**Background**

Roofers, duct fitters and drywall builders fold sheet edges, flatten hems and close seams where no bench folder can go. They need a one-hand sheet metal seamer: a plier-like tool with wide flat jaws that grips an edge while the user turns the whole tool. The other hand holds the sheet or a ladder.

**Goals**

- Fold mild steel up to 0.6 mm and aluminium up to 0.9 mm, at least 70 mm of edge per bite and up to 30 mm deep.
- Show how deep the sheet lies, in even steps of 10 mm or less.
- Open at least 20 mm at the front edges, to pass over a raised flange.
- With a 200 N squeeze centred 25 mm in from the handle ends, press at least 2.8 kN at the inner end of the jaws on 0.6 mm sheet.
- Move the handle ends no more than 115 mm between open and shut.
- Open fully by itself in any position, and need no more than 10 N at the same hand position to stay shut.
- Stay shut for storage, worked by a thumb, with the front edges within 2 mm.
- Change between gauges without any setting, and release the sheet when the hand lets go.

**Constraints**

- Fits the belt pouch already in use: 220 x 90 x 80 mm inside.
- Mass at most 0.85 kg.
- No permanent set from a 400 N squeeze at the same hand position.
- Used in rain and stored damp; the joints must not seize.
- Joints serviced with ordinary metric spanners.
- 20,000 tools a year.
- The maker is a general hand-tool works with moulding, casting, machining, welding, presswork, forging, heat treatment and finishing, and the usual suppliers of wire parts, fasteners and sintered parts.

The designer's answer:

## What the hand has to deliver

Turning the fold is easy. Bending 78 mm of 0.6 mm steel at 300 MPa takes 300 × 78 × 0.6² / 4 ≈ 2.1 N·m, or about 11 N at a hand 193 mm from the front edge. Pressing is the hard part: 2.8 kN from 200 N is a ratio of 14, inside a 220 mm pouch. The strength case is 400 N at the same hand position, wherever the work lies in the jaws.

## Getting 14 to 1 into the pouch

| Layout | At the brief's limits | Verdict |
|---|---|---|
| Plain pliers, pivot 12 mm behind the gripping face | Jaws 30 mm deep leave a lever of 220 − 42 − 25 = 153 mm; 200 × 153 / 12 = 2.55 kN | Misses 2.8 kN |
| Locking pliers | Force enough, but each gauge needs a screw setting and the grip stays on | Against the brief |
| Compound lever, two jaws and two handles | Handles spread the jaw tails through a toggle | Chosen |

The jaws rock on one pivot and the handles on another. Link pivots join each jaw's tail to its handle, ahead of the handle pivot. Squeezing the grips therefore spreads the tails and closes the plates. Neither pair crosses over.

Each jaw's arm is 26 mm. The handle's arm, from link pivot to handle pivot, sets force against travel:

| Handle arm | Force on 0.6 mm sheet at 200 N | Travel of handle ends |
|---|---|---|
| 19 mm | higher | about 126 mm, misses |
| 20.5 mm | 3.3 kN | 107 mm |
| 23 mm | about 2.4 kN, misses | lower |

At 20.5 mm, on 0.6 mm sheet, the hand's lever is 114.7 mm, the toggle's is 11.4 mm and the tail's is 19.6 mm: 200 × 114.7 / 11.4 × 19.6 / 12 ≈ 3.3 kN. Fully shut, the handle pivot is still 11 mm behind the line of the links, so nothing goes over centre.

Oiled joints, at a friction of 0.1, shift these levers by 0.4 mm at each main bolt and 0.3 mm at each link bolt, and the spring takes 3.5 N: 196.5 × 114.3 / 12.1 × 18.9 / 12.4 ≈ 2.83 kN. Handles 6 mm shorter would press only about 2.7 kN, so these use the pouch's length to within 2 mm. That leaves about 30 N in hand, which a jaw bolt 1.5 mm thicker would use up. If that bolt or measured friction takes more, the handle arm must be shortened within the 8 mm of travel left, and the latch reshaped to clear the lower handle's ear, which comes forward with the handle pivot; every pivot then carries more.

## Loads at a 400 N squeeze

With the jaws nearly shut:

- Link pivot: 400 × 115.6 / 11.0 ≈ 4.2 kN.
- Inner end of the jaws: 4.2 × 19.4 / 12 ≈ 6.8 kN.
- Jaw pivot: the sum of these, about 11.0 kN.
- Handle pivot: 4.2 + 0.4 = 4.6 kN.

## Jaws that lie flat on thin sheet

Each face is 80 mm wide and 35 mm deep. Its plate is 4.4 mm thick at the edges and rises in three facets to about 14.4 mm at the neck. With 400 N and all the work at the front edge, the 11 mm neck is weakest just ahead of the pivot, where the lap between the jaws thins it. The 5.95 mm left there, taken alone, would see 6 × 1,740 × 38 / (5.95 × 15.3²) ≈ 285 MPa, which hardened 42CrMo4 carries with the work centred. Work at one end also twists the lap, which needs thicker lobes.

The faces stand back 0.2 mm each from the pivot's plane. They lie parallel at 0.4 mm, or 0.5 mm with the pivot's 0.1 mm play, and pinch thinner sheet at the front edge. Crossed arcs, 0.25 mm deep, give grip. Notches 7.5 mm apart in both side edges show the depth.

A fork and tongue would put the jaw bolt in double shear, but would need two different jaws. Two half-thick lobes side by side let one jaw serve twice, turned half a turn about the tool's axis. The bolt then works in single shear: 11,000 / 49 ≈ 220 MPa on its 7.9 mm shank, which class 10.9 carries in pure shear. The lobes' middles lie 6 mm apart, though, so the load also bends the bolt; that bending has to be worked out when the joint is strengthened. Behind the pivot the two heels meet at 15.3° per jaw and form the open stop.

## Handles that nest and stay light

Solid handles of the same outline would add roughly (246 − 87) mm² × 116 mm × 2 × 7.85 g/cm³ ≈ 290 g and break the mass limit. A channel in 2 mm strip also gives the jaw's tail a wall on each side, so the link bolts work in double shear.

One ear of each handle steps out by 2.1 mm, a wall plus 0.1 mm. Two equal handles then nest on one bolt.

## Opening by itself, staying shut when told

A torsion spring sits on a sleeve round the handle bolt, between the channels' walls and out of the fingers' way. Its 31 mm legs press on the channel floors. It gives about 0.2 N·m open and 0.4 N·m shut, so holding the tool shut takes 0.4 / 0.115 ≈ 3.5 N.

The latch is a strut between the link bolts, which are furthest apart when the tool is shut. It swings on the upper bolt and stands over a flat of the lower bolt's head with 0.15 mm clearance. Flats on the shanks key both bolts to their handles, so a flat of that head faces the latch when the tool is shut. The spring loads the strut with about 0.4 / 0.011 ≈ 36 N, in line with its pivot. A wave washer gives the drag that keeps it where the thumb leaves it.

## Pieces and how 20,000 a year are made

| Piece | Count | Material | Process | What it asks of the shape |
|---|---|---|---|---|
| Jaw | 2 | 42CrMo4 | Drop-forged, face coined, milled, hardened, ground, chromed | 5° draft, 1 mm stock on the flanks, a round lap recess that a cutter can reach |
| Handle | 2 | C45, 2 mm | Blanked, pressed, pierced in line, hardened, chromed | One thickness, 4.5 mm inside radius, holes after forming |
| Grip | 2 | TPE | Moulded over the handle | 0.8 to 1.6 mm skin, 1° draft, bare steel at the mouth |
| Latch | 1 | C45, 1.5 mm | Blanked, formed, pierced, hardened, nickel-plated | Relief beside the tab |
| Spring | 1 | Spring steel, 1.6 mm wire | Coiled and bent, stress-relieved, phosphated | Straight legs, generous bends |
| Jaw, handle and link bolts | 1, 1, 2 | 23MnB4 | Cold-headed, thread-rolled, hardened, nickel-plated | Plain shank ending in a shoulder |

Milling jaws from bar would turn most of an 80 mm wide blank into chips to leave an 11 mm neck. At 40,000 a year, forging dies are the better route.

Bought parts are ISO 7040 nylon-insert nuts (two M6, two M5), ISO 7089 washers, a DIN 137 M6 wave washer and an inch-size steel spacer as the spring's sleeve. Three nuts tighten on washers against the bolts' shoulders, so the shank's length sets the side play. The latch's nut stays 0.25 mm short of its shoulder, so the drag can be set.

## Order of assembly

1. Mould the grips onto the plated handles.
2. Nest the handles round the spring and sleeve; fit the handle bolt, washer and nut.
3. Oil and join the jaws on their bolt.
4. Hold the handles against the spring in a fixture and slide the tails between the walls.
5. Fit the lower link bolt with its washers and nut.
6. Fit the wave washer, latch and upper link bolt; set the drag.

## Check against the brief

| Target | Verdict |
|---|---|
| 0.6 mm steel, 0.9 mm aluminium | To be tested |
| 70 mm fold, 30 mm deep | Met: about 78 mm between the rounded corners, 35 mm deep |
| Depth steps of 10 mm or less | Met: 7.5 mm |
| 20 mm opening | Met: 2 × (47 sin 15.3° + 0.2) ≈ 25 mm |
| 2.8 kN on 0.6 mm sheet | Not shown yet, as the friction of 0.1 is assumed: 3.3 kN before friction, about 2.83 kN after it with the jaw bolt as drawn; one more than 1.5 mm thicker would miss without a shorter handle arm; what the joints really take is to be tested |
| Travel 115 mm | Met: 107 mm; a shorter handle arm could use the 8 mm left, but no more |
| Opens by itself in any position | To be tested: about 0.2 N·m, against an estimated 0.12 N·m from the tool's own weight |
| 10 N to hold shut | Met: about 3.5 N |
| Latched within 2 mm | Met: 0.4 mm, about 1.3 mm with all the joint play; whether a thumb swings the latch easily against its drag is to be tried, and the drag set to suit |
| No setting, releases when let go | Met: no gauge needs a setting, and near shut the spring's 0.4 N·m outweighs the estimated 0.12 N·m of the tool's own weight |
| Pouch 220 x 90 x 80 mm | Met: 218 x 80 x 71 mm shut; about 76 mm thick when latched with full play |
| Mass 0.85 kg | Met: 755 g design mass |
| No set at 400 N | At risk as drawn: a hard squeeze may leave the jaw pivot bent; to be tested once that is stronger |
| Rain and damp storage | To be tested; the joints are plated but unsealed and need oil |
| Metric spanners | Met: 8, 9, 10 and 11 mm |
| 20,000 a year | Met by the processes above |

There are four weak spots, and I accept only the last two:

- The jaw pivot's single shear is the price of equal jaws. A hard squeeze may bed it in slightly, and one on a tab at the very end of the jaws prises the lap apart. The brief allows no set at 400 N, so before release the lobes must be thicker and the jaw bolt stronger, with sizes worked out for such a tab, and for a shorter handle arm if friction calls for one; this adds weight, and each millimetre on the bolt's diameter adds friction that takes about 20 N of the pressing force. The latch swings close over the jaw bolt's head, so its end and the link bolts' heads must rise as far as that head moves out. The model has none of these changes yet.
- Fully open, the grips span about 175 mm over their ends. The hand has to start further forward, where they span about 100 mm. Whether one hand can close the tool from there is still open; if not, the heels must stop the jaws sooner, nearer the 20 mm asked for.
- At the front edge the force is only about a quarter of that at the inner end.
- The latch overlaps the bolt head by only about 1.3 mm in height.

design.py (build123d, millimetres) builds the pieces and their assembly, and ends with product, the parts list, where each made piece names the folder of its shop programs. Its other words: bodies: what moves as one, the first standing still; joins: how the copies of a body hold; joints: a tree, each at 0 in the pose drawn; after: joints that move first; holds_by: the pair that keeps a setting, or hand, or load; stops: copies that meet at the end of a range; loops: pins that close a linkage; springs: their two ends; order: each copy with the way it comes from, and how far; show: about six seconds of the product at work; yearly: how many are made in a year; spec: the ratings, loads, sizes and flows of such a product.

FILE: design.py
"""Compound-lever hand seamer. The upper jaw and handle are the lower ones, turned half a turn about the tool's axis."""
from math import asin, atan2, cos, degrees, hypot, radians, sin, sqrt, tan

from build123d import *


def polar(length, angle, start=(0, 0)):
    return (start[0] + length * cos(radians(angle)), start[1] + length * sin(radians(angle)))


def slope(angle):
    return tan(radians(angle))


def corner(sketch, point):
    return sketch.vertices().sort_by_distance((*point, 0))[0]


def rounded_polygon(points):
    """A face through (x, y) or (x, y, corner radius)."""
    with BuildSketch() as outline:
        Polygon(*[p[:2] for p in points], align=None)
        for x, y, radius in (p for p in points if len(p) == 3):
            fillet(corner(outline, (x, y)), radius)
    return outline.sketch


# Pivots: hexagon shoulder bolts of class 10.9. ISO 7040 nylon-insert nuts are tightened on washers on their shoulders
MAIN_HOLE, LINK_HOLE, END_PLAY = 8, 6.5, 0.1
MAIN = {"shank": MAIN_HOLE - 0.1, "flats": 11, "head": 3.2, "thread": 6, "pitch": 1, "tail": 10, "key": 0}
LINK = {"shank": LINK_HOLE - 0.15, "flats": 9, "head": 3.8, "thread": 5, "pitch": 0.8, "tail": 9, "key": 0.45}
# "key" is a flat along the shank. It holds a link bolt in its handle's D-holes, with a flat of its head under the latch
LEAD_IN = 0.15  # on the shoulder's edge
RIB_LENGTH, RIB_WIDTH, RIB_HEIGHT, RIB_AT = 2.4, 0.7, 0.25, 0.32  # six on each head, at this share of its flats
MAIN_NUT, LINK_NUT = (6, 10, 5.2, 7), (5, 8, 4.7, 6.2)  # thread, flats, hexagon's height, whole height
MAIN_WASHER, LINK_WASHER, WAVE_WASHER = (6.4, 12, 1.6), (5.3, 10, 1), (6.4, 12, 0.5)  # bore, outside, thickness
WAVE_GAP = 0.65  # under the latch, the DIN 137 wave washer is drawn down to this height for its drag; drawn flat
RESERVE = 0.25  # the latch's nut alone stays so far short of its shoulder, so that the drag can be set

# Jaw: origin on the jaw pivot, x toward the handles, z toward the jaw's back
JAW_WIDTH, JAW_DEPTH, THROAT = 80, 35, 12
FRONT = -THROAT - JAW_DEPTH
FACE = 0.2  # with the pivot's play the faces lie parallel on 0.5 mm sheet, and pinch a thinner one at the front edge
JAW_ARM, JAW_ARM_ANGLE, JAW_OPEN = 26, 41.5, 15.3
TAIL, TAIL_R = polar(JAW_ARM, JAW_ARM_ANGLE), 6.2
NECK_WIDTH, NECK_R, LOBE_R, BOSS, LAP_R, ROOT_R = 11, 3.5, 8.3, 0.5, 11.5, 1.5
BACK_ANGLE, FACET_ANGLE, EDGE_R, FORGE_DRAFT, STOCK = 16, 15, 1.2, 5, 1
CREST = polar(TAIL_R, 90 + BACK_ANGLE, TAIL)
EDGE_TOP = CREST[1] - (CREST[0] - FRONT) * slope(BACK_ANGLE)
BACK = Plane((FRONT, 0, EDGE_TOP), x_dir=(1, 0, slope(BACK_ANGLE)), z_dir=(-slope(BACK_ANGLE), 0, 1))
ROOT = BACK.to_local_coords(Vector(-THROAT, 0, FACE)).X  # the plate's rear face, square to its back
SHOULDER = 11  # from the pivot to where the milled flanks begin
WEB_R = 5.5  # the cutter leaves a web between boss and plate
HEEL = 16.5  # the two heels meet as the open stop
NOTCHES, NOTCH_DEPTH = [FRONT + 5.5 + 7.5 * i for i in range(4)], 1
GROOVE_R, GROOVE_PITCH, GROOVE_DEPTH, GROOVE_ANGLE, GROOVE_COUNT = 22, 2.5, 0.25, 120, 36
FACE_STOCK = 0.15
GROOVE_HALF = JAW_DEPTH / 2 + 0.4
GROOVE_X, GROOVE_Y = FRONT + JAW_DEPTH / 2, GROOVE_PITCH / 4 - JAW_WIDTH / 2 - GROOVE_R  # the first arc's centre

# Handle: origin on the handle pivot, x along the grip, z toward the channel's back
SHEET, BEND_R, CHANNEL = 2, 4.5, NECK_WIDTH + 0.4
WALL = CHANNEL / 2 + SHEET
HANDLE_ARM, HANDLE_ARM_ANGLE = 20.5, 117.5
NOSE, NOSE_R = polar(HANDLE_ARM, HANDLE_ARM_ANGLE), 6.3
SPINE, SPINE_START, HANDLE_END = 23.8, -5.7, 141.5
KNEE, KNEE_ANGLE, KNEE_R = 22, 13, 50
DROOP, DROOP_ANGLE, DROOP_R = 117, 5, 200
RIM_FRONT, RIM_WAIST, RIM_REAR = (12, 6), (23, 7.7, 35), (132, 10, 22)
EAR_CENTRE, EAR_R = (0.7, 0.7), 9.7
STEP, STEP_R = SHEET + END_PLAY, 14  # one ear steps out, so that two handles nest
STEP_ANGLE, STEP_BEND = 40, 1.5 * SHEET

LAYERS = [(26, 0.8), (32, 1.2), (38.5, 1.6)]  # where each coat starts, and the skin's thickness from there on
GRIP_DRAFT = 1
ANCHOR_D, ANCHORS = 3, [45 + 20 * i for i in range(5)]  # holes in the channel's back, through which the skins join
PAD_D, PADS = 6, ANCHORS[1::3]  # at these two, the mould's core pins carry the handle and enter its holes
PIN_D, PIN_AT = 2.5, 136  # a pin of the cavity holds the handle's tip down on them and leaves its mark

# Latch: origin on its pivot, the strut along -y, z away from the handle
LATCH_T = 1.5
LATCH_HANG = 18  # off, it hangs so many degrees ahead of the lower link bolt, and touches nothing through the whole stroke
LATCH_FORE = 223.5  # it can be swung so many degrees further, until it meets the lower handle's ear
LATCH_PLAY = 0.15  # squeezed shut, its end clears a flat of the lower link bolt's head by so much
LATCH_FRONT = [(-9.3, -10), (-7.3, 0), (-4.3, 8)]
LATCH_REAR, LATCH_TOE = [(10.5, 6), (5.6, -0.8), (2.3, -10), (1.7, -18), (1.8, -25)], 3.3
RAISE, RAISE_ANGLE = 1.8, 30
RAISE_X, RAISE_Y = -1.5, (-9, -18)
TAB_X, TAB_Y, TAB_HEIGHT, TAB_R, TAB_ANGLE, TAB_BEND = -7.7, -14.5, 7.5, 3.5, 88, 1.5 * LATCH_T
END_FLAT, END_SLANT = 2.6, 12  # ahead of its seat on the bolt's head, the end slants back toward the tab
RELIEF = 2  # the notch beside the tab runs in to where its bend begins

# Opening spring: closing winds it tighter; open, it is still wound by PRELOAD degrees
WIRE, COIL_R, COIL_PITCH, COIL_TURNS, PRELOAD = 1.6, 6.8, 1.8, 5, 40
FOOT, FOOT_R, FOOT_AT = 1, 5, 24  # the legs reach far back, to the bare floor just ahead of the grip
SLEEVE = (8.1, 11.1, 11.1)  # bore, outside, length: it carries the coil and keeps the inner ears apart


def linkage(jaw_angle):
    """With each jaw so many degrees open: each handle's angle to the axis, and the handle pivot's distance."""
    along, across = polar(JAW_ARM, JAW_ARM_ANGLE - jaw_angle)
    arm = degrees(asin(across / HANDLE_ARM))
    return 180 - HANDLE_ARM_ANGLE - arm, along + HANDLE_ARM * cos(radians(arm))


def spine_z(x):
    """The height of the channel's back."""
    return SPINE + max(KNEE - x, 0) * slope(KNEE_ANGLE) - max(x - DROOP, 0) * slope(DROOP_ANGLE)


LOBES, EARS = NECK_WIDTH / 2 + BOSS, WALL + STEP  # half the width of the two main joints
LATCH_TOP = WALL + WAVE_GAP + LATCH_T
JAW_BOLT, HANDLE_BOLT = (MAIN, 2 * LOBES + END_PLAY / 2), (MAIN, 2 * EARS + 2 * END_PLAY)  # size, and length to the shoulder
LINK_BOLT = (LINK, WALL + LATCH_TOP - RESERVE)  # on the lower link a washer takes up the latch's room
JAW_SHUT = degrees(atan2(-FACE, -FRONT))
(HANDLE_OPEN, SPAN), (HANDLE_SHUT, _) = linkage(JAW_OPEN), linkage(JAW_SHUT)
SQUEEZE = 2 * (HANDLE_OPEN - HANDLE_SHUT)
STRUT = 2 * polar(JAW_ARM, JAW_ARM_ANGLE - JAW_SHUT)[1] - LINK["flats"] / 2 - LATCH_PLAY
KNEE_CENTRE, SEAT_R = (KNEE + KNEE_R * slope(KNEE_ANGLE / 2), SPINE + KNEE_R), KNEE_R + SHEET + WIRE / 2
SEAT = (FOOT_AT, KNEE_CENTRE[1] - sqrt(SEAT_R**2 - (KNEE_CENTRE[0] - FOOT_AT) ** 2))  # a spring foot on its channel's floor
LEG = sqrt(hypot(*SEAT) ** 2 - COIL_R**2)
LEG_ANGLE = HANDLE_OPEN + degrees(atan2(SEAT[1], SEAT[0]) - atan2(COIL_R, LEG))
WRAP = 360 * COIL_TURNS + 180 - 2 * LEG_ANGLE
COIL_HALF = COIL_PITCH * WRAP / 720


def plate(underside):
    """The jaw's plate with its three facets, down to that level."""
    half, apex = JAW_WIDTH / 2, BACK.from_local_coords((ROOT, 0, 0))
    low, high = (underside - FACE) * slope(FORGE_DRAFT), (EDGE_TOP - FACE) * slope(FORGE_DRAFT)
    with BuildPart() as blank:
        with BuildSketch(Plane.XZ):
            Polygon((FRONT + low, underside), (-THROAT - (underside - FACE) * slope(BACK_ANGLE), underside),
                    (apex.X, apex.Z), (FRONT + high, EDGE_TOP + high * slope(BACK_ANGLE)), align=None)
        extrude(amount=JAW_WIDTH, both=True)
        with BuildSketch(Plane.YZ):
            Polygon((low - half, underside), (half - low, underside), (half - high, EDGE_TOP - 0.1),
                    (0, EDGE_TOP + half * slope(FACET_ANGLE)), (high - half, EDGE_TOP - 0.1), align=None)
        extrude(amount=-2 * FRONT, both=True, mode=Mode.INTERSECT)
        fillet([e for e in blank.edges() if e.center().Z > underside + 0.1], EDGE_R)
    return blank.part


def neck(underside):
    """Neck, lobe, heel and tail as forged: the flanks have draft and stock."""
    start, heel = BACK.from_local_coords((ROOT - 3, 0, 0)), polar(HEEL, JAW_OPEN)
    chin = polar(TAIL_R, BACK_ANGLE - 90, TAIL)
    nook = polar(-3, BACK_ANGLE, chin)
    top = NECK_WIDTH / 2 + STOCK
    wide = top + 30 * slope(FORGE_DRAFT)
    with BuildPart() as blank:
        with BuildSketch(Plane.XZ) as side:
            Polygon((start.X, underside), (0, underside), (0, 0), heel, nook, chin, CREST, (start.X, start.Z), align=None)
            Circle(LOBE_R)
            with Locations(TAIL):
                Circle(TAIL_R)
            fillet(corner(side, polar(LOBE_R, JAW_OPEN)), 3)
            fillet(corner(side, (-LOBE_R, underside)), ROOT_R)
            fillet([corner(side, heel), corner(side, nook)], 2)
        extrude(amount=NECK_WIDTH, both=True)
        with BuildSketch(BACK * Plane.YZ):
            add(rounded_polygon([(-wide, -30), (wide, -30), (top, 0, NECK_R), (-top, 0, NECK_R)]))
        extrude(amount=JAW_WIDTH, mode=Mode.INTERSECT)
    return blank.part


def flank(boss):
    """The milled field behind the plate, with or without the lobe's boss left standing."""
    with BuildSketch() as field:
        with Locations(polar(-SHOULDER, BACK_ANGLE)):
            Rectangle(55, 50, rotation=BACK_ANGLE, align=(Align.MIN, Align.CENTER))
        if boss:
            Circle(LOBE_R, mode=Mode.SUBTRACT)
            offset(amount=-WEB_R)
            offset(amount=WEB_R)
    return field.sketch


def recess(outline, level, way):
    """What a bull-nosed cutter takes from one side of the neck, down to y = level."""
    with BuildPart() as cut:
        with BuildSketch(Plane.XZ.offset(-level)):
            add(outline)
        extrude(amount=NECK_WIDTH, dir=(0, way, 0))
        fillet(cut.faces().sort_by(Axis.Y)[0 if way > 0 else -1].edges(), ROOT_R)
    return cut.part


def textured(blank):
    """The blank with the two sets of arcs that cross on its gripping face."""
    half_arc, bottom = degrees(asin(GROOVE_HALF / GROOVE_R)), (GROOVE_R, GROOVE_DEPTH)
    side = (GROOVE_DEPTH + FACE_STOCK + 0.01) / cos(radians(GROOVE_ANGLE / 2))
    with BuildPart() as groove:
        with BuildSketch(Plane.XZ.rotated((0, 0, 90 - half_arc))):
            Polygon(bottom, *[polar(side, a / 2 - 90, bottom) for a in (-GROOVE_ANGLE, GROOVE_ANGLE)], align=None)
        revolve(axis=Axis.Z, revolution_arc=2 * half_arc)
    arcs = [Pos(GROOVE_X, GROOVE_Y + GROOVE_PITCH * i, FACE) * groove.part for i in range(GROOVE_COUNT)]
    return blank - arcs - [arc.mirror(Plane.XZ) for arc in arcs]


def make_jaw():
    with BuildSketch() as lap:
        Circle(LAP_R)
    with BuildPart() as jaw:
        add(plate(FACE))
        add(neck(FACE))
        add(recess(flank(boss=False), -NECK_WIDTH / 2, -1), mode=Mode.SUBTRACT)
        add(recess(lap.sketch, END_PLAY / 2, -1), mode=Mode.SUBTRACT)
        add(recess(flank(boss=False), NECK_WIDTH / 2 + BOSS, 1), mode=Mode.SUBTRACT)
        add(recess(flank(boss=True), NECK_WIDTH / 2, 1), mode=Mode.SUBTRACT)
        with BuildSketch(Plane.XZ):
            Circle(MAIN_HOLE / 2)
            with Locations(TAIL):
                Circle(LINK_HOLE / 2)
        extrude(amount=NECK_WIDTH, both=True, mode=Mode.SUBTRACT)
        with BuildSketch():
            with Locations([(x, way * (JAW_WIDTH / 2 + 1)) for x in NOTCHES for way in (1, -1)]):
                RegularPolygon(NOTCH_DEPTH + 1, 4)
        extrude(amount=2 * EDGE_TOP, mode=Mode.SUBTRACT)
    return textured(jaw.part)


def arch(out, draft=0):
    """All that lies inside a face that runs so far outside the channel's outer face."""
    half, radius, depth = WALL + out, BEND_R + SHEET + out, 55
    top, wide = half - radius * slope(draft), half + (depth - radius) * slope(draft)
    with BuildPart() as form:
        with BuildLine(Plane.XZ) as spine:
            FilletPolyline([(x, spine_z(x)) for x in (-20, KNEE, DROOP, HANDLE_END + 10)], radius=[KNEE_R, DROOP_R])
        with BuildSketch(Plane(spine.line @ 0, x_dir=(0, 1, 0), z_dir=spine.line % 0)):
            add(rounded_polygon([(-wide, out - depth), (wide, out - depth), (top, out, radius), (-top, out, radius)]))
        sweep(path=spine.line)
    return form.part


def channel(inset):
    """All that lies inside the handle's outer face (inset 0) or its inner face (inset SHEET), with the stepped ear."""
    with BuildPart() as form:
        add(arch(-inset))
        with BuildSketch(Plane.XZ.offset(inset - WALL)):
            SlotCenterPoint((0, -6), (0, 0), 2 * (STEP_R - inset * slope(STEP_ANGLE / 2)))
        extrude(amount=-STEP, taper=90 - STEP_ANGLE)
        fillet(form.faces().sort_by(Axis.Y)[-1].edges(), STEP_BEND + SHEET - inset)
        fillet([e for face in form.faces() for wire in face.inner_wires() for e in wire.edges()], STEP_BEND + inset)
    return form.part


def shank_outline(skin):
    """The side view of the handle behind its ear, or of a skin of that thickness on it."""
    tip = (HANDLE_END, spine_z(HANDLE_END) - SHEET, 3)
    with BuildSketch() as side:
        add(rounded_polygon([RIM_FRONT, RIM_WAIST, RIM_REAR, tip, (HANDLE_END, 2 * SPINE), (RIM_FRONT[0], 2 * SPINE)]))
        if skin:
            offset(amount=skin)
    return side.sketch


def link_hole():
    """The D-hole for a link bolt. With the tool shut its flat faces the jaws, square to the load."""
    with BuildSketch() as hole:
        Circle(LINK_HOLE / 2)
        split(bisect_by=Plane.YZ.offset(LINK["key"] - LINK_HOLE / 2))
    return Pos(NOSE) * Rot(0, 0, -HANDLE_SHUT) * hole.sketch


def handle_outline():
    """The side view of the handle, open toward its back."""
    notch, throat = (SPINE_START, NOSE[1] + NOSE_R), polar(NOSE_R, -75, NOSE)
    with BuildSketch() as side:
        Polygon(polar(EAR_R, 175, EAR_CENTRE), polar(EAR_R, -14, EAR_CENTRE), RIM_FRONT, (RIM_FRONT[0], 2 * SPINE),
                polar(15, 90 - KNEE_ANGLE, notch), notch, (NOSE[0], notch[1]), throat, align=None)
        with Locations(EAR_CENTRE):
            Circle(EAR_R)
        with Locations(NOSE):
            Circle(NOSE_R)
        add(shank_outline(0))
        fillet(corner(side, RIM_FRONT), 3)
        fillet([corner(side, notch), corner(side, throat)], 1)
    return side.sketch


def make_handle():
    with BuildPart() as handle:
        add(channel(0))
        add(channel(SHEET), mode=Mode.SUBTRACT)
        with BuildSketch(Plane.XZ):
            add(handle_outline())
            add(link_hole(), mode=Mode.SUBTRACT)
            Circle(MAIN_HOLE / 2, mode=Mode.SUBTRACT)
        extrude(amount=2 * WALL, both=True, mode=Mode.INTERSECT)
        with Locations([(x, 0, SPINE) for x in ANCHORS]):
            Hole(ANCHOR_D / 2)
    return handle.part


def grip_layer(start, skin):
    with BuildPart() as layer:
        add(arch(skin, GRIP_DRAFT))
        add(arch(-SHEET - skin, GRIP_DRAFT), mode=Mode.SUBTRACT)
        with BuildSketch(Plane.XZ):
            add(shank_outline(skin))
            split(bisect_by=Plane.YZ.offset(start))
        extrude(amount=2 * WALL, both=True, mode=Mode.INTERSECT)
        rim = [f for f in layer.faces() if abs((n := f.normal_at()).Y) < 1e-6 and n.X > 0 and n.Z < 1e-6]
        edges = [e for face in rim for e in face.edges() if e.center().X > start + 0.1]
        fillet([e for e in edges if edges.count(e) == 1], skin)
    return layer.part


def core_pins():
    """The pins on which the handle lies in the mould. Their tips reach into its back."""
    with BuildPart() as pins:
        with Locations([(x, 0, spine_z(x) - 0.7) for x in PADS]):
            Cylinder(PAD_D / 2, 3 * SHEET, align=(Align.CENTER, Align.CENTER, Align.MAX))
    return pins.part


def make_grip():
    with BuildPart() as grip:
        for start, skin in LAYERS:
            add(grip_layer(start, skin))
        add(make_handle(), mode=Mode.SUBTRACT)
        add(core_pins(), mode=Mode.SUBTRACT)
        with Locations((PIN_AT, 0, spine_z(PIN_AT) + SHEET / 2)):
            Cylinder(PIN_D / 2, 2 * SHEET, mode=Mode.SUBTRACT)
    return grip.part


def latch_form(level):
    """All that lies under the latch's lower face (level 0) or its upper face (level LATCH_T)."""
    high, flat = RAISE + level, TAB_X + TAB_BEND + 0.1
    root = TAB_X - (LATCH_T - level) * slope(TAB_ANGLE / 2)
    top = polar(12, 180 - TAB_ANGLE, (root, high))
    with BuildPart() as form:
        with BuildSketch(Plane.XY.offset(level - 1)):
            add(rounded_polygon([(-20, -40, 5), (15, -40, 5), (15, RAISE_Y[1], 5), (RAISE_X, RAISE_Y[1], 2),
                                 (RAISE_X, RAISE_Y[0], 4), (-20, RAISE_Y[0], 5)]))
            if level:
                offset(amount=level * slope(RAISE_ANGLE / 2))
        extrude(amount=RAISE + 1)
        crown = form.faces().sort_by(Axis.Z)[-1]
        chamfer(crown.edges(), RAISE / slope(RAISE_ANGLE), RAISE, reference=crown)
        with BuildSketch(Plane.XY.offset(level)):
            Rectangle(50, 90)
        extrude(amount=-10)
        fillet(form.faces().sort_by(Axis.Z)[-1].edges(), TAB_BEND + level)
        fillet([e for face in form.faces() for wire in face.inner_wires() for e in wire.edges()], TAB_BEND + LATCH_T - level)
        with BuildSketch(Plane.XZ.offset(-TAB_Y - RELIEF / 2)):
            add(rounded_polygon([(-25, 0), (flat, 0), (flat, high), (root, high, TAB_BEND + LATCH_T - level), top, (-25, top[1])]))
        extrude(amount=22)
    return form.part


def make_latch():
    toe, outside = (LATCH_TOE, -STRUT), TAB_X - TAB_HEIGHT
    relief = [(TAB_X + TAB_BEND, TAB_Y), (TAB_X + TAB_BEND, TAB_Y + RELIEF)]
    low, tab_end = TAB_HEIGHT - TAB_R, (-END_FLAT - TAB_X) * slope(END_SLANT) - STRUT
    with BuildPart() as latch:
        add(latch_form(LATCH_T))
        add(latch_form(0), mode=Mode.SUBTRACT)
        with BuildSketch() as plan:
            with BuildLine():
                Spline(*LATCH_REAR, toe)
                Polyline(toe, (-END_FLAT, -STRUT), (TAB_X, tab_end), (outside, tab_end), (outside, TAB_Y), *relief, LATCH_FRONT[0])
                ThreePointArc(*LATCH_FRONT)
                Line(LATCH_FRONT[-1], LATCH_REAR[0])
            make_face()
            fillet([corner(plan, p) for p in (LATCH_FRONT[0], LATCH_FRONT[-1], LATCH_REAR[0])], 1.8)
            fillet([corner(plan, p) for p in (toe, *relief)], 0.8)
            Circle(LINK_HOLE / 2, mode=Mode.SUBTRACT)
        extrude(amount=TAB_HEIGHT + 1, mode=Mode.INTERSECT)
        with BuildSketch(Plane.YZ):
            add(rounded_polygon([(15, -1), (15, low), (TAB_Y + 0.1, low), (TAB_Y - 1, TAB_HEIGHT, TAB_R),
                                 (tab_end + 1, TAB_HEIGHT, TAB_R), (-0.1 - STRUT, low), (-0.1 - STRUT, -1)]))
        extrude(amount=20, both=True, mode=Mode.INTERSECT)
    return latch.part


def spring_leg():
    """The upper leg, from the coil to the tip of its foot. The coil's axis is z."""
    start = polar(COIL_R, LEG_ANGLE + 90)
    end = polar(LEG, LEG_ANGLE, start)
    return [(*start, -COIL_HALF), (*end, -COIL_HALF), (*end, FOOT_R + FOOT - COIL_HALF)]

def make_spring():
    """The coil is a chain of arcs along its helix."""
    helix = Helix(COIL_PITCH, 2 * COIL_HALF, COIL_R, (0, 0, -COIL_HALF)).rotate(Axis.Z, LEG_ANGLE + 90)
    start, *rest = spring_leg()
    leg, arcs = [start, helix @ 0 - helix % 0, *rest], 8 * COIL_TURNS
    with BuildPart() as spring:
        with BuildLine() as wire:
            tangent = helix % 0
            for i in range(arcs):
                tangent = TangentArc(helix @ (i / arcs), helix @ ((i + 1) / arcs), tangent=tangent) % 1
            for way in (1, -1):
                FilletPolyline([(x, way * y, way * z) for x, y, z in leg], radius=[10, FOOT_R])
        with BuildSketch(Plane(leg[-1])):
            Circle(WIRE / 2)
        sweep(path=wire.wire())
    return spring.part


ON_BASE = (Align.CENTER, Align.CENTER, Align.MIN)


def hexagon(flats, height):
    with BuildPart() as prism:
        with BuildSketch():
            RegularPolygon(flats / 2, 6, major_radius=False, rotation=30)
        extrude(amount=height)
        Cone(flats / 2 - 0.1 + height / slope(30), flats / 2 - 0.1, height, align=ON_BASE, mode=Mode.INTERSECT)
    return prism.part

def make_bolt(size, plain):
    shank, thread, end = size["shank"] / 2, size["thread"] / 2, -plain - size["tail"]
    with BuildPart() as bolt:
        with BuildSketch(Plane.XZ):
            add(rounded_polygon([(0, 1), (0, end), (thread - 0.6, end), (thread, end + 0.6), (thread, -plain), (shank - LEAD_IN, -plain),
                                 (shank, LEAD_IN - plain), (shank, 0, 0.2), (shank + 1, 0), (shank + 1, 1)]))
        revolve(axis=Axis.Z)
        if size["key"]:
            split(bisect_by=Plane.XZ.offset(size["key"] - shank))
        add(hexagon(size["flats"], size["head"]))
        with BuildSketch(Plane.XY.offset(size["head"])):
            with PolarLocations(RIB_AT * size["flats"], 6):
                Rectangle(RIB_LENGTH, RIB_WIDTH)
        extrude(amount=RIB_HEIGHT)
    return bolt.part


def make_jaw_bolt():
    return make_bolt(*JAW_BOLT)


def make_handle_bolt():
    return make_bolt(*HANDLE_BOLT)


def make_link_bolt():
    return make_bolt(*LINK_BOLT)


def make_nut(thread, flats, steel, height):
    with BuildPart() as nut:
        add(hexagon(flats, steel))
        Cylinder(flats / 2 - 0.3, height, align=ON_BASE)
        fillet(nut.edges().sort_by(Axis.Z)[-1], 0.6)
        Hole(thread / 2)
    return nut.part


def make_washer(bore, outside, thickness):
    with BuildPart() as washer:
        Cylinder(outside / 2, thickness, align=ON_BASE)
        Hole(bore / 2)
    return washer.part


LEAN, LIFT = 19.85, 30.5
TOOL = Pos(0, 0, LIFT) * Rot(0, -LEAN, 0)
UPPER_JAW, LOWER_JAW = [TOOL * Rot(turn, 0, 0) * Rot(0, JAW_OPEN, 0) for turn in (0, 180)]
UPPER_HANDLE, LOWER_HANDLE = [TOOL * Pos(SPAN, 0, 0) * Rot(turn, 0, 0) * Rot(0, -HANDLE_OPEN, 0) for turn in (0, 180)]
JAW_PIVOT, HANDLE_PIVOT = TOOL.position, UPPER_HANDLE.position
UPPER_LINK, LOWER_LINK = [(jaw * Pos(TAIL[0], 0, TAIL[1])).position for jaw in (UPPER_JAW, LOWER_JAW)]
SPRING = Pos(HANDLE_PIVOT) * Rot(90, 0, LEAN)
JAW_SEAT, HANDLE_SEAT, LINK_SEAT = JAW_BOLT[1] - LOBES, HANDLE_BOLT[1] - EARS, LINK_BOLT[1] - WALL  # y of the shoulders


def near(pivot, y):
    return Pos(pivot) * Pos(0, -y, 0) * Rot(90, 0, 0)


def far(pivot, y):
    return Pos(pivot) * Pos(0, y, 0) * Rot(-90, 0, 0)


if __name__ == "__main__":
    jaw, handle, grip = make_jaw(), make_handle(), make_grip()
    link_bolt, main_nut, link_nut = make_link_bolt(), make_nut(*MAIN_NUT), make_nut(*LINK_NUT)
    main_washer, link_washer = make_washer(*MAIN_WASHER), make_washer(*LINK_WASHER)
    assembly = Compound(children=[
        LOWER_JAW * jaw,  # Jaw-1
        UPPER_JAW * jaw,  # Jaw-2
        LOWER_HANDLE * handle,  # Handle-1
        UPPER_HANDLE * handle,  # Handle-2
        LOWER_HANDLE * grip,  # Grip-1
        UPPER_HANDLE * grip,  # Grip-2
        SPRING * make_spring(),  # Spring-1
        SPRING * Pos(0, 0, -SLEEVE[2] / 2) * make_washer(*SLEEVE),  # Spring sleeve-1
        near(UPPER_LINK, WALL + WAVE_GAP) * Rot(0, 0, LEAN - LATCH_HANG) * make_latch(),  # Latch-1
        near(JAW_PIVOT, LOBES) * make_jaw_bolt(),  # Jaw bolt-1
        near(HANDLE_PIVOT, EARS) * make_handle_bolt(),  # Handle bolt-1
        near(LOWER_LINK, WALL) * Rot(0, 0, LEAN + 90 - SQUEEZE / 2) * link_bolt,  # Link bolt-1
        near(UPPER_LINK, LATCH_TOP) * Rot(0, 0, LEAN + 90 + SQUEEZE / 2) * link_bolt,  # Link bolt-2
        far(JAW_PIVOT, JAW_SEAT) * main_washer,  # Main washer-1
        far(HANDLE_PIVOT, HANDLE_SEAT) * main_washer,  # Main washer-2
        far(LOWER_LINK, WALL) * main_washer,  # Main washer-3
        near(UPPER_LINK, WALL) * make_washer(*WAVE_WASHER),  # Wave washer-1
        far(LOWER_LINK, LINK_SEAT) * link_washer,  # Link washer-1
        far(UPPER_LINK, WALL) * link_washer,  # Link washer-2
        far(JAW_PIVOT, JAW_SEAT + MAIN_WASHER[2]) * main_nut,  # Main nut-1
        far(HANDLE_PIVOT, HANDLE_SEAT + MAIN_WASHER[2]) * main_nut,  # Main nut-2
        far(LOWER_LINK, LINK_SEAT + LINK_WASHER[2]) * link_nut,  # Link nut-1
        far(UPPER_LINK, WALL + LINK_WASHER[2]) * link_nut,  # Link nut-2
    ])


def heading(angle):
    """A direction at that angle to the tool's axis."""
    x, z = polar(1, LEAN + angle)
    return [x, 0, z]


NEAR, FAR, TIP = [0, -1, 0], [0, 1, 0], spring_leg()[-1]
LATCHED = LATCH_HANG + SQUEEZE / 2
product = {
    "name": "Compound-lever hand seamer",
    "yearly": 20000,
    "pieces": {
        "Jaw": {"folder": "jaw", "material": "alloy steel 42CrMo4", "finish": "chrome"},
        "Handle": {"folder": "handle", "material": "steel C45", "finish": "chrome"},
        "Grip": {"folder": "grip", "material": "TPE", "finish": "#4c4c4e plastic"},
        "Latch": {"folder": "latch", "material": "steel C45", "finish": "nickel"},
        "Spring": {"folder": "spring", "material": "spring steel", "finish": "blackened steel"},
        "Jaw bolt": {"folder": "jaw_bolt", "material": "bolt steel 23MnB4", "finish": "nickel"},
        "Handle bolt": {"folder": "handle_bolt", "material": "bolt steel 23MnB4", "finish": "nickel"},
        "Link bolt": {"folder": "link_bolt", "material": "bolt steel 23MnB4", "finish": "nickel"},
        "Main washer": {"bought": "ISO7089 M6"},
        "Link washer": {"bought": "ISO7089 M5"},
        "Main nut": {"bought": "ISO7040 M6"},
        "Link nut": {"bought": "ISO7040 M5"},
        "Spring sleeve": {"bought": "round spacer for a 5/16 in bolt, 7/16 x 7/16 in", "material": "steel", "finish": "zinc steel"},
        "Wave washer": {"bought": "DIN137 M6"},
    },
    # The main bolts, the spring and its sleeve float in their joints; each is listed with one piece that it bears on
    "bodies": {
        "lower handle": ["Handle-1", "Grip-1", "Handle bolt-1", "Main washer-2", "Main nut-2",
                         "Link bolt-1", "Main washer-3", "Link washer-1", "Link nut-1", "Spring-1", "Spring sleeve-1"],
        "upper handle": ["Handle-2", "Grip-2", "Link bolt-2", "Wave washer-1", "Link washer-2", "Link nut-2"],
        "lower jaw": ["Jaw-1", "Jaw bolt-1", "Main washer-1", "Main nut-1"],
        "upper jaw": ["Jaw-2"],
        "latch": ["Latch-1"],
    },
    "joins": [["Grip-1", "Handle-1", "overmould"], ["Grip-2", "Handle-2", "overmould"]],
    "joints": [
        {"name": "squeeze", "type": "hinge", "on": "lower handle", "moves": "upper handle", "at": HANDLE_PIVOT, "axis": FAR,
         "range": [0, SQUEEZE]},
        {"name": "lower link", "type": "hinge", "on": "lower handle", "moves": "lower jaw", "at": LOWER_LINK, "axis": FAR},
        {"name": "jaws", "type": "hinge", "on": "lower jaw", "moves": "upper jaw", "at": JAW_PIVOT, "axis": NEAR},
        # The wave washer presses the latch against the keyed bolt's head, so that it stays where it is put on the upper handle
        {"name": "latch", "type": "hinge", "on": "upper handle", "moves": "latch", "at": UPPER_LINK, "axis": NEAR,
         "range": [-LATCH_FORE, LATCHED], "after": {"squeeze": SQUEEZE}, "holds_by": ["Link bolt-2", "Latch-1"]},
    ],
    "loops": [{"between": ["upper jaw", "upper handle"], "at": UPPER_LINK, "axis": FAR}],
    "stops": [{"joint": "squeeze", "at": 0, "between": ["Jaw-1", "Jaw-2"]},
              {"joint": "squeeze", "at": SQUEEZE, "between": ["Jaw-1", "Jaw-2"]},
              {"joint": "latch", "at": -LATCH_FORE, "between": ["Latch-1", "Handle-1"]},
              {"joint": "latch", "at": LATCHED, "between": ["Latch-1", "Handle-1"]}],
    "springs": [{"copy": "Spring-1", "from": ["lower handle", (SPRING * Pos(TIP[0], -TIP[1], -TIP[2])).position],
                 "to": ["upper handle", (SPRING * Pos(TIP)).position]}],
    # A fixture holds the handles against the spring until the link bolts are in
    "order": [
        {"put": ["Handle-1"]},
        {"put": ["Grip-1"], "from": heading(-HANDLE_OPEN), "travel": 120},
        {"group": "spring", "steps": [{"put": ["Spring-1"]}, {"put": ["Spring sleeve-1"], "from": NEAR, "travel": 15}]},
        {"put": ["@spring"], "from": heading(90), "travel": 50},
        {"group": "upper handle", "steps": [
            {"put": ["Handle-2"]},
            {"put": ["Grip-2"], "from": heading(HANDLE_OPEN), "travel": 120}]},
        {"put": ["@upper handle"], "from": heading(90), "travel": 50},
        {"put": ["Handle bolt-1"], "from": NEAR, "travel": 35},
        {"put": ["Main washer-2"], "from": FAR, "travel": 15},
        {"put": ["Main nut-2"], "from": FAR, "travel": 15},
        {"group": "jaws", "steps": [
            {"put": ["Jaw-1"]},
            {"put": ["Jaw-2"], "from": FAR, "travel": 90},
            {"put": ["Jaw bolt-1"], "from": NEAR, "travel": 60},
            {"put": ["Main washer-1"], "from": FAR, "travel": 40},
            {"put": ["Main nut-1"], "from": FAR, "travel": 40}]},
        {"put": ["@jaws"], "from": heading(180), "travel": 40},
        {"put": ["Link bolt-1"], "from": NEAR, "travel": 35},
        {"put": ["Main washer-3"], "from": FAR, "travel": 15},
        {"put": ["Link washer-1"], "from": FAR, "travel": 15},
        {"put": ["Link nut-1"], "from": FAR, "travel": 15},
        {"put": ["Wave washer-1"], "from": NEAR, "travel": 15},
        {"put": ["Latch-1"], "from": NEAR, "travel": 15},
        {"put": ["Link bolt-2"], "from": NEAR, "travel": 35},
        {"put": ["Link washer-2"], "from": FAR, "travel": 15},
        {"put": ["Link nut-2"], "from": FAR, "travel": 15},
    ],
    "show": [{"move": {"squeeze": SQUEEZE}, "seconds": 1.2}, {"move": {"squeeze": 0}, "seconds": 1},
             {"move": {"squeeze": SQUEEZE}, "seconds": 1.2}, {"move": {"latch": LATCHED}, "seconds": 1},
             {"move": {"latch": 0}, "seconds": 1}, {"move": {"squeeze": 0}, "seconds": 1}],
    "spec": {"grams": 755, "size": [None, JAW_WIDTH, None],
             "work": [{"drive": "squeeze", "by": "hand", "out": "jaws", "travel": 2 * (JAW_OPEN - JAW_SHUT), "newtons": 30000}],
             "loads": [{"joint": "squeeze", "newtons": 400}]},
}
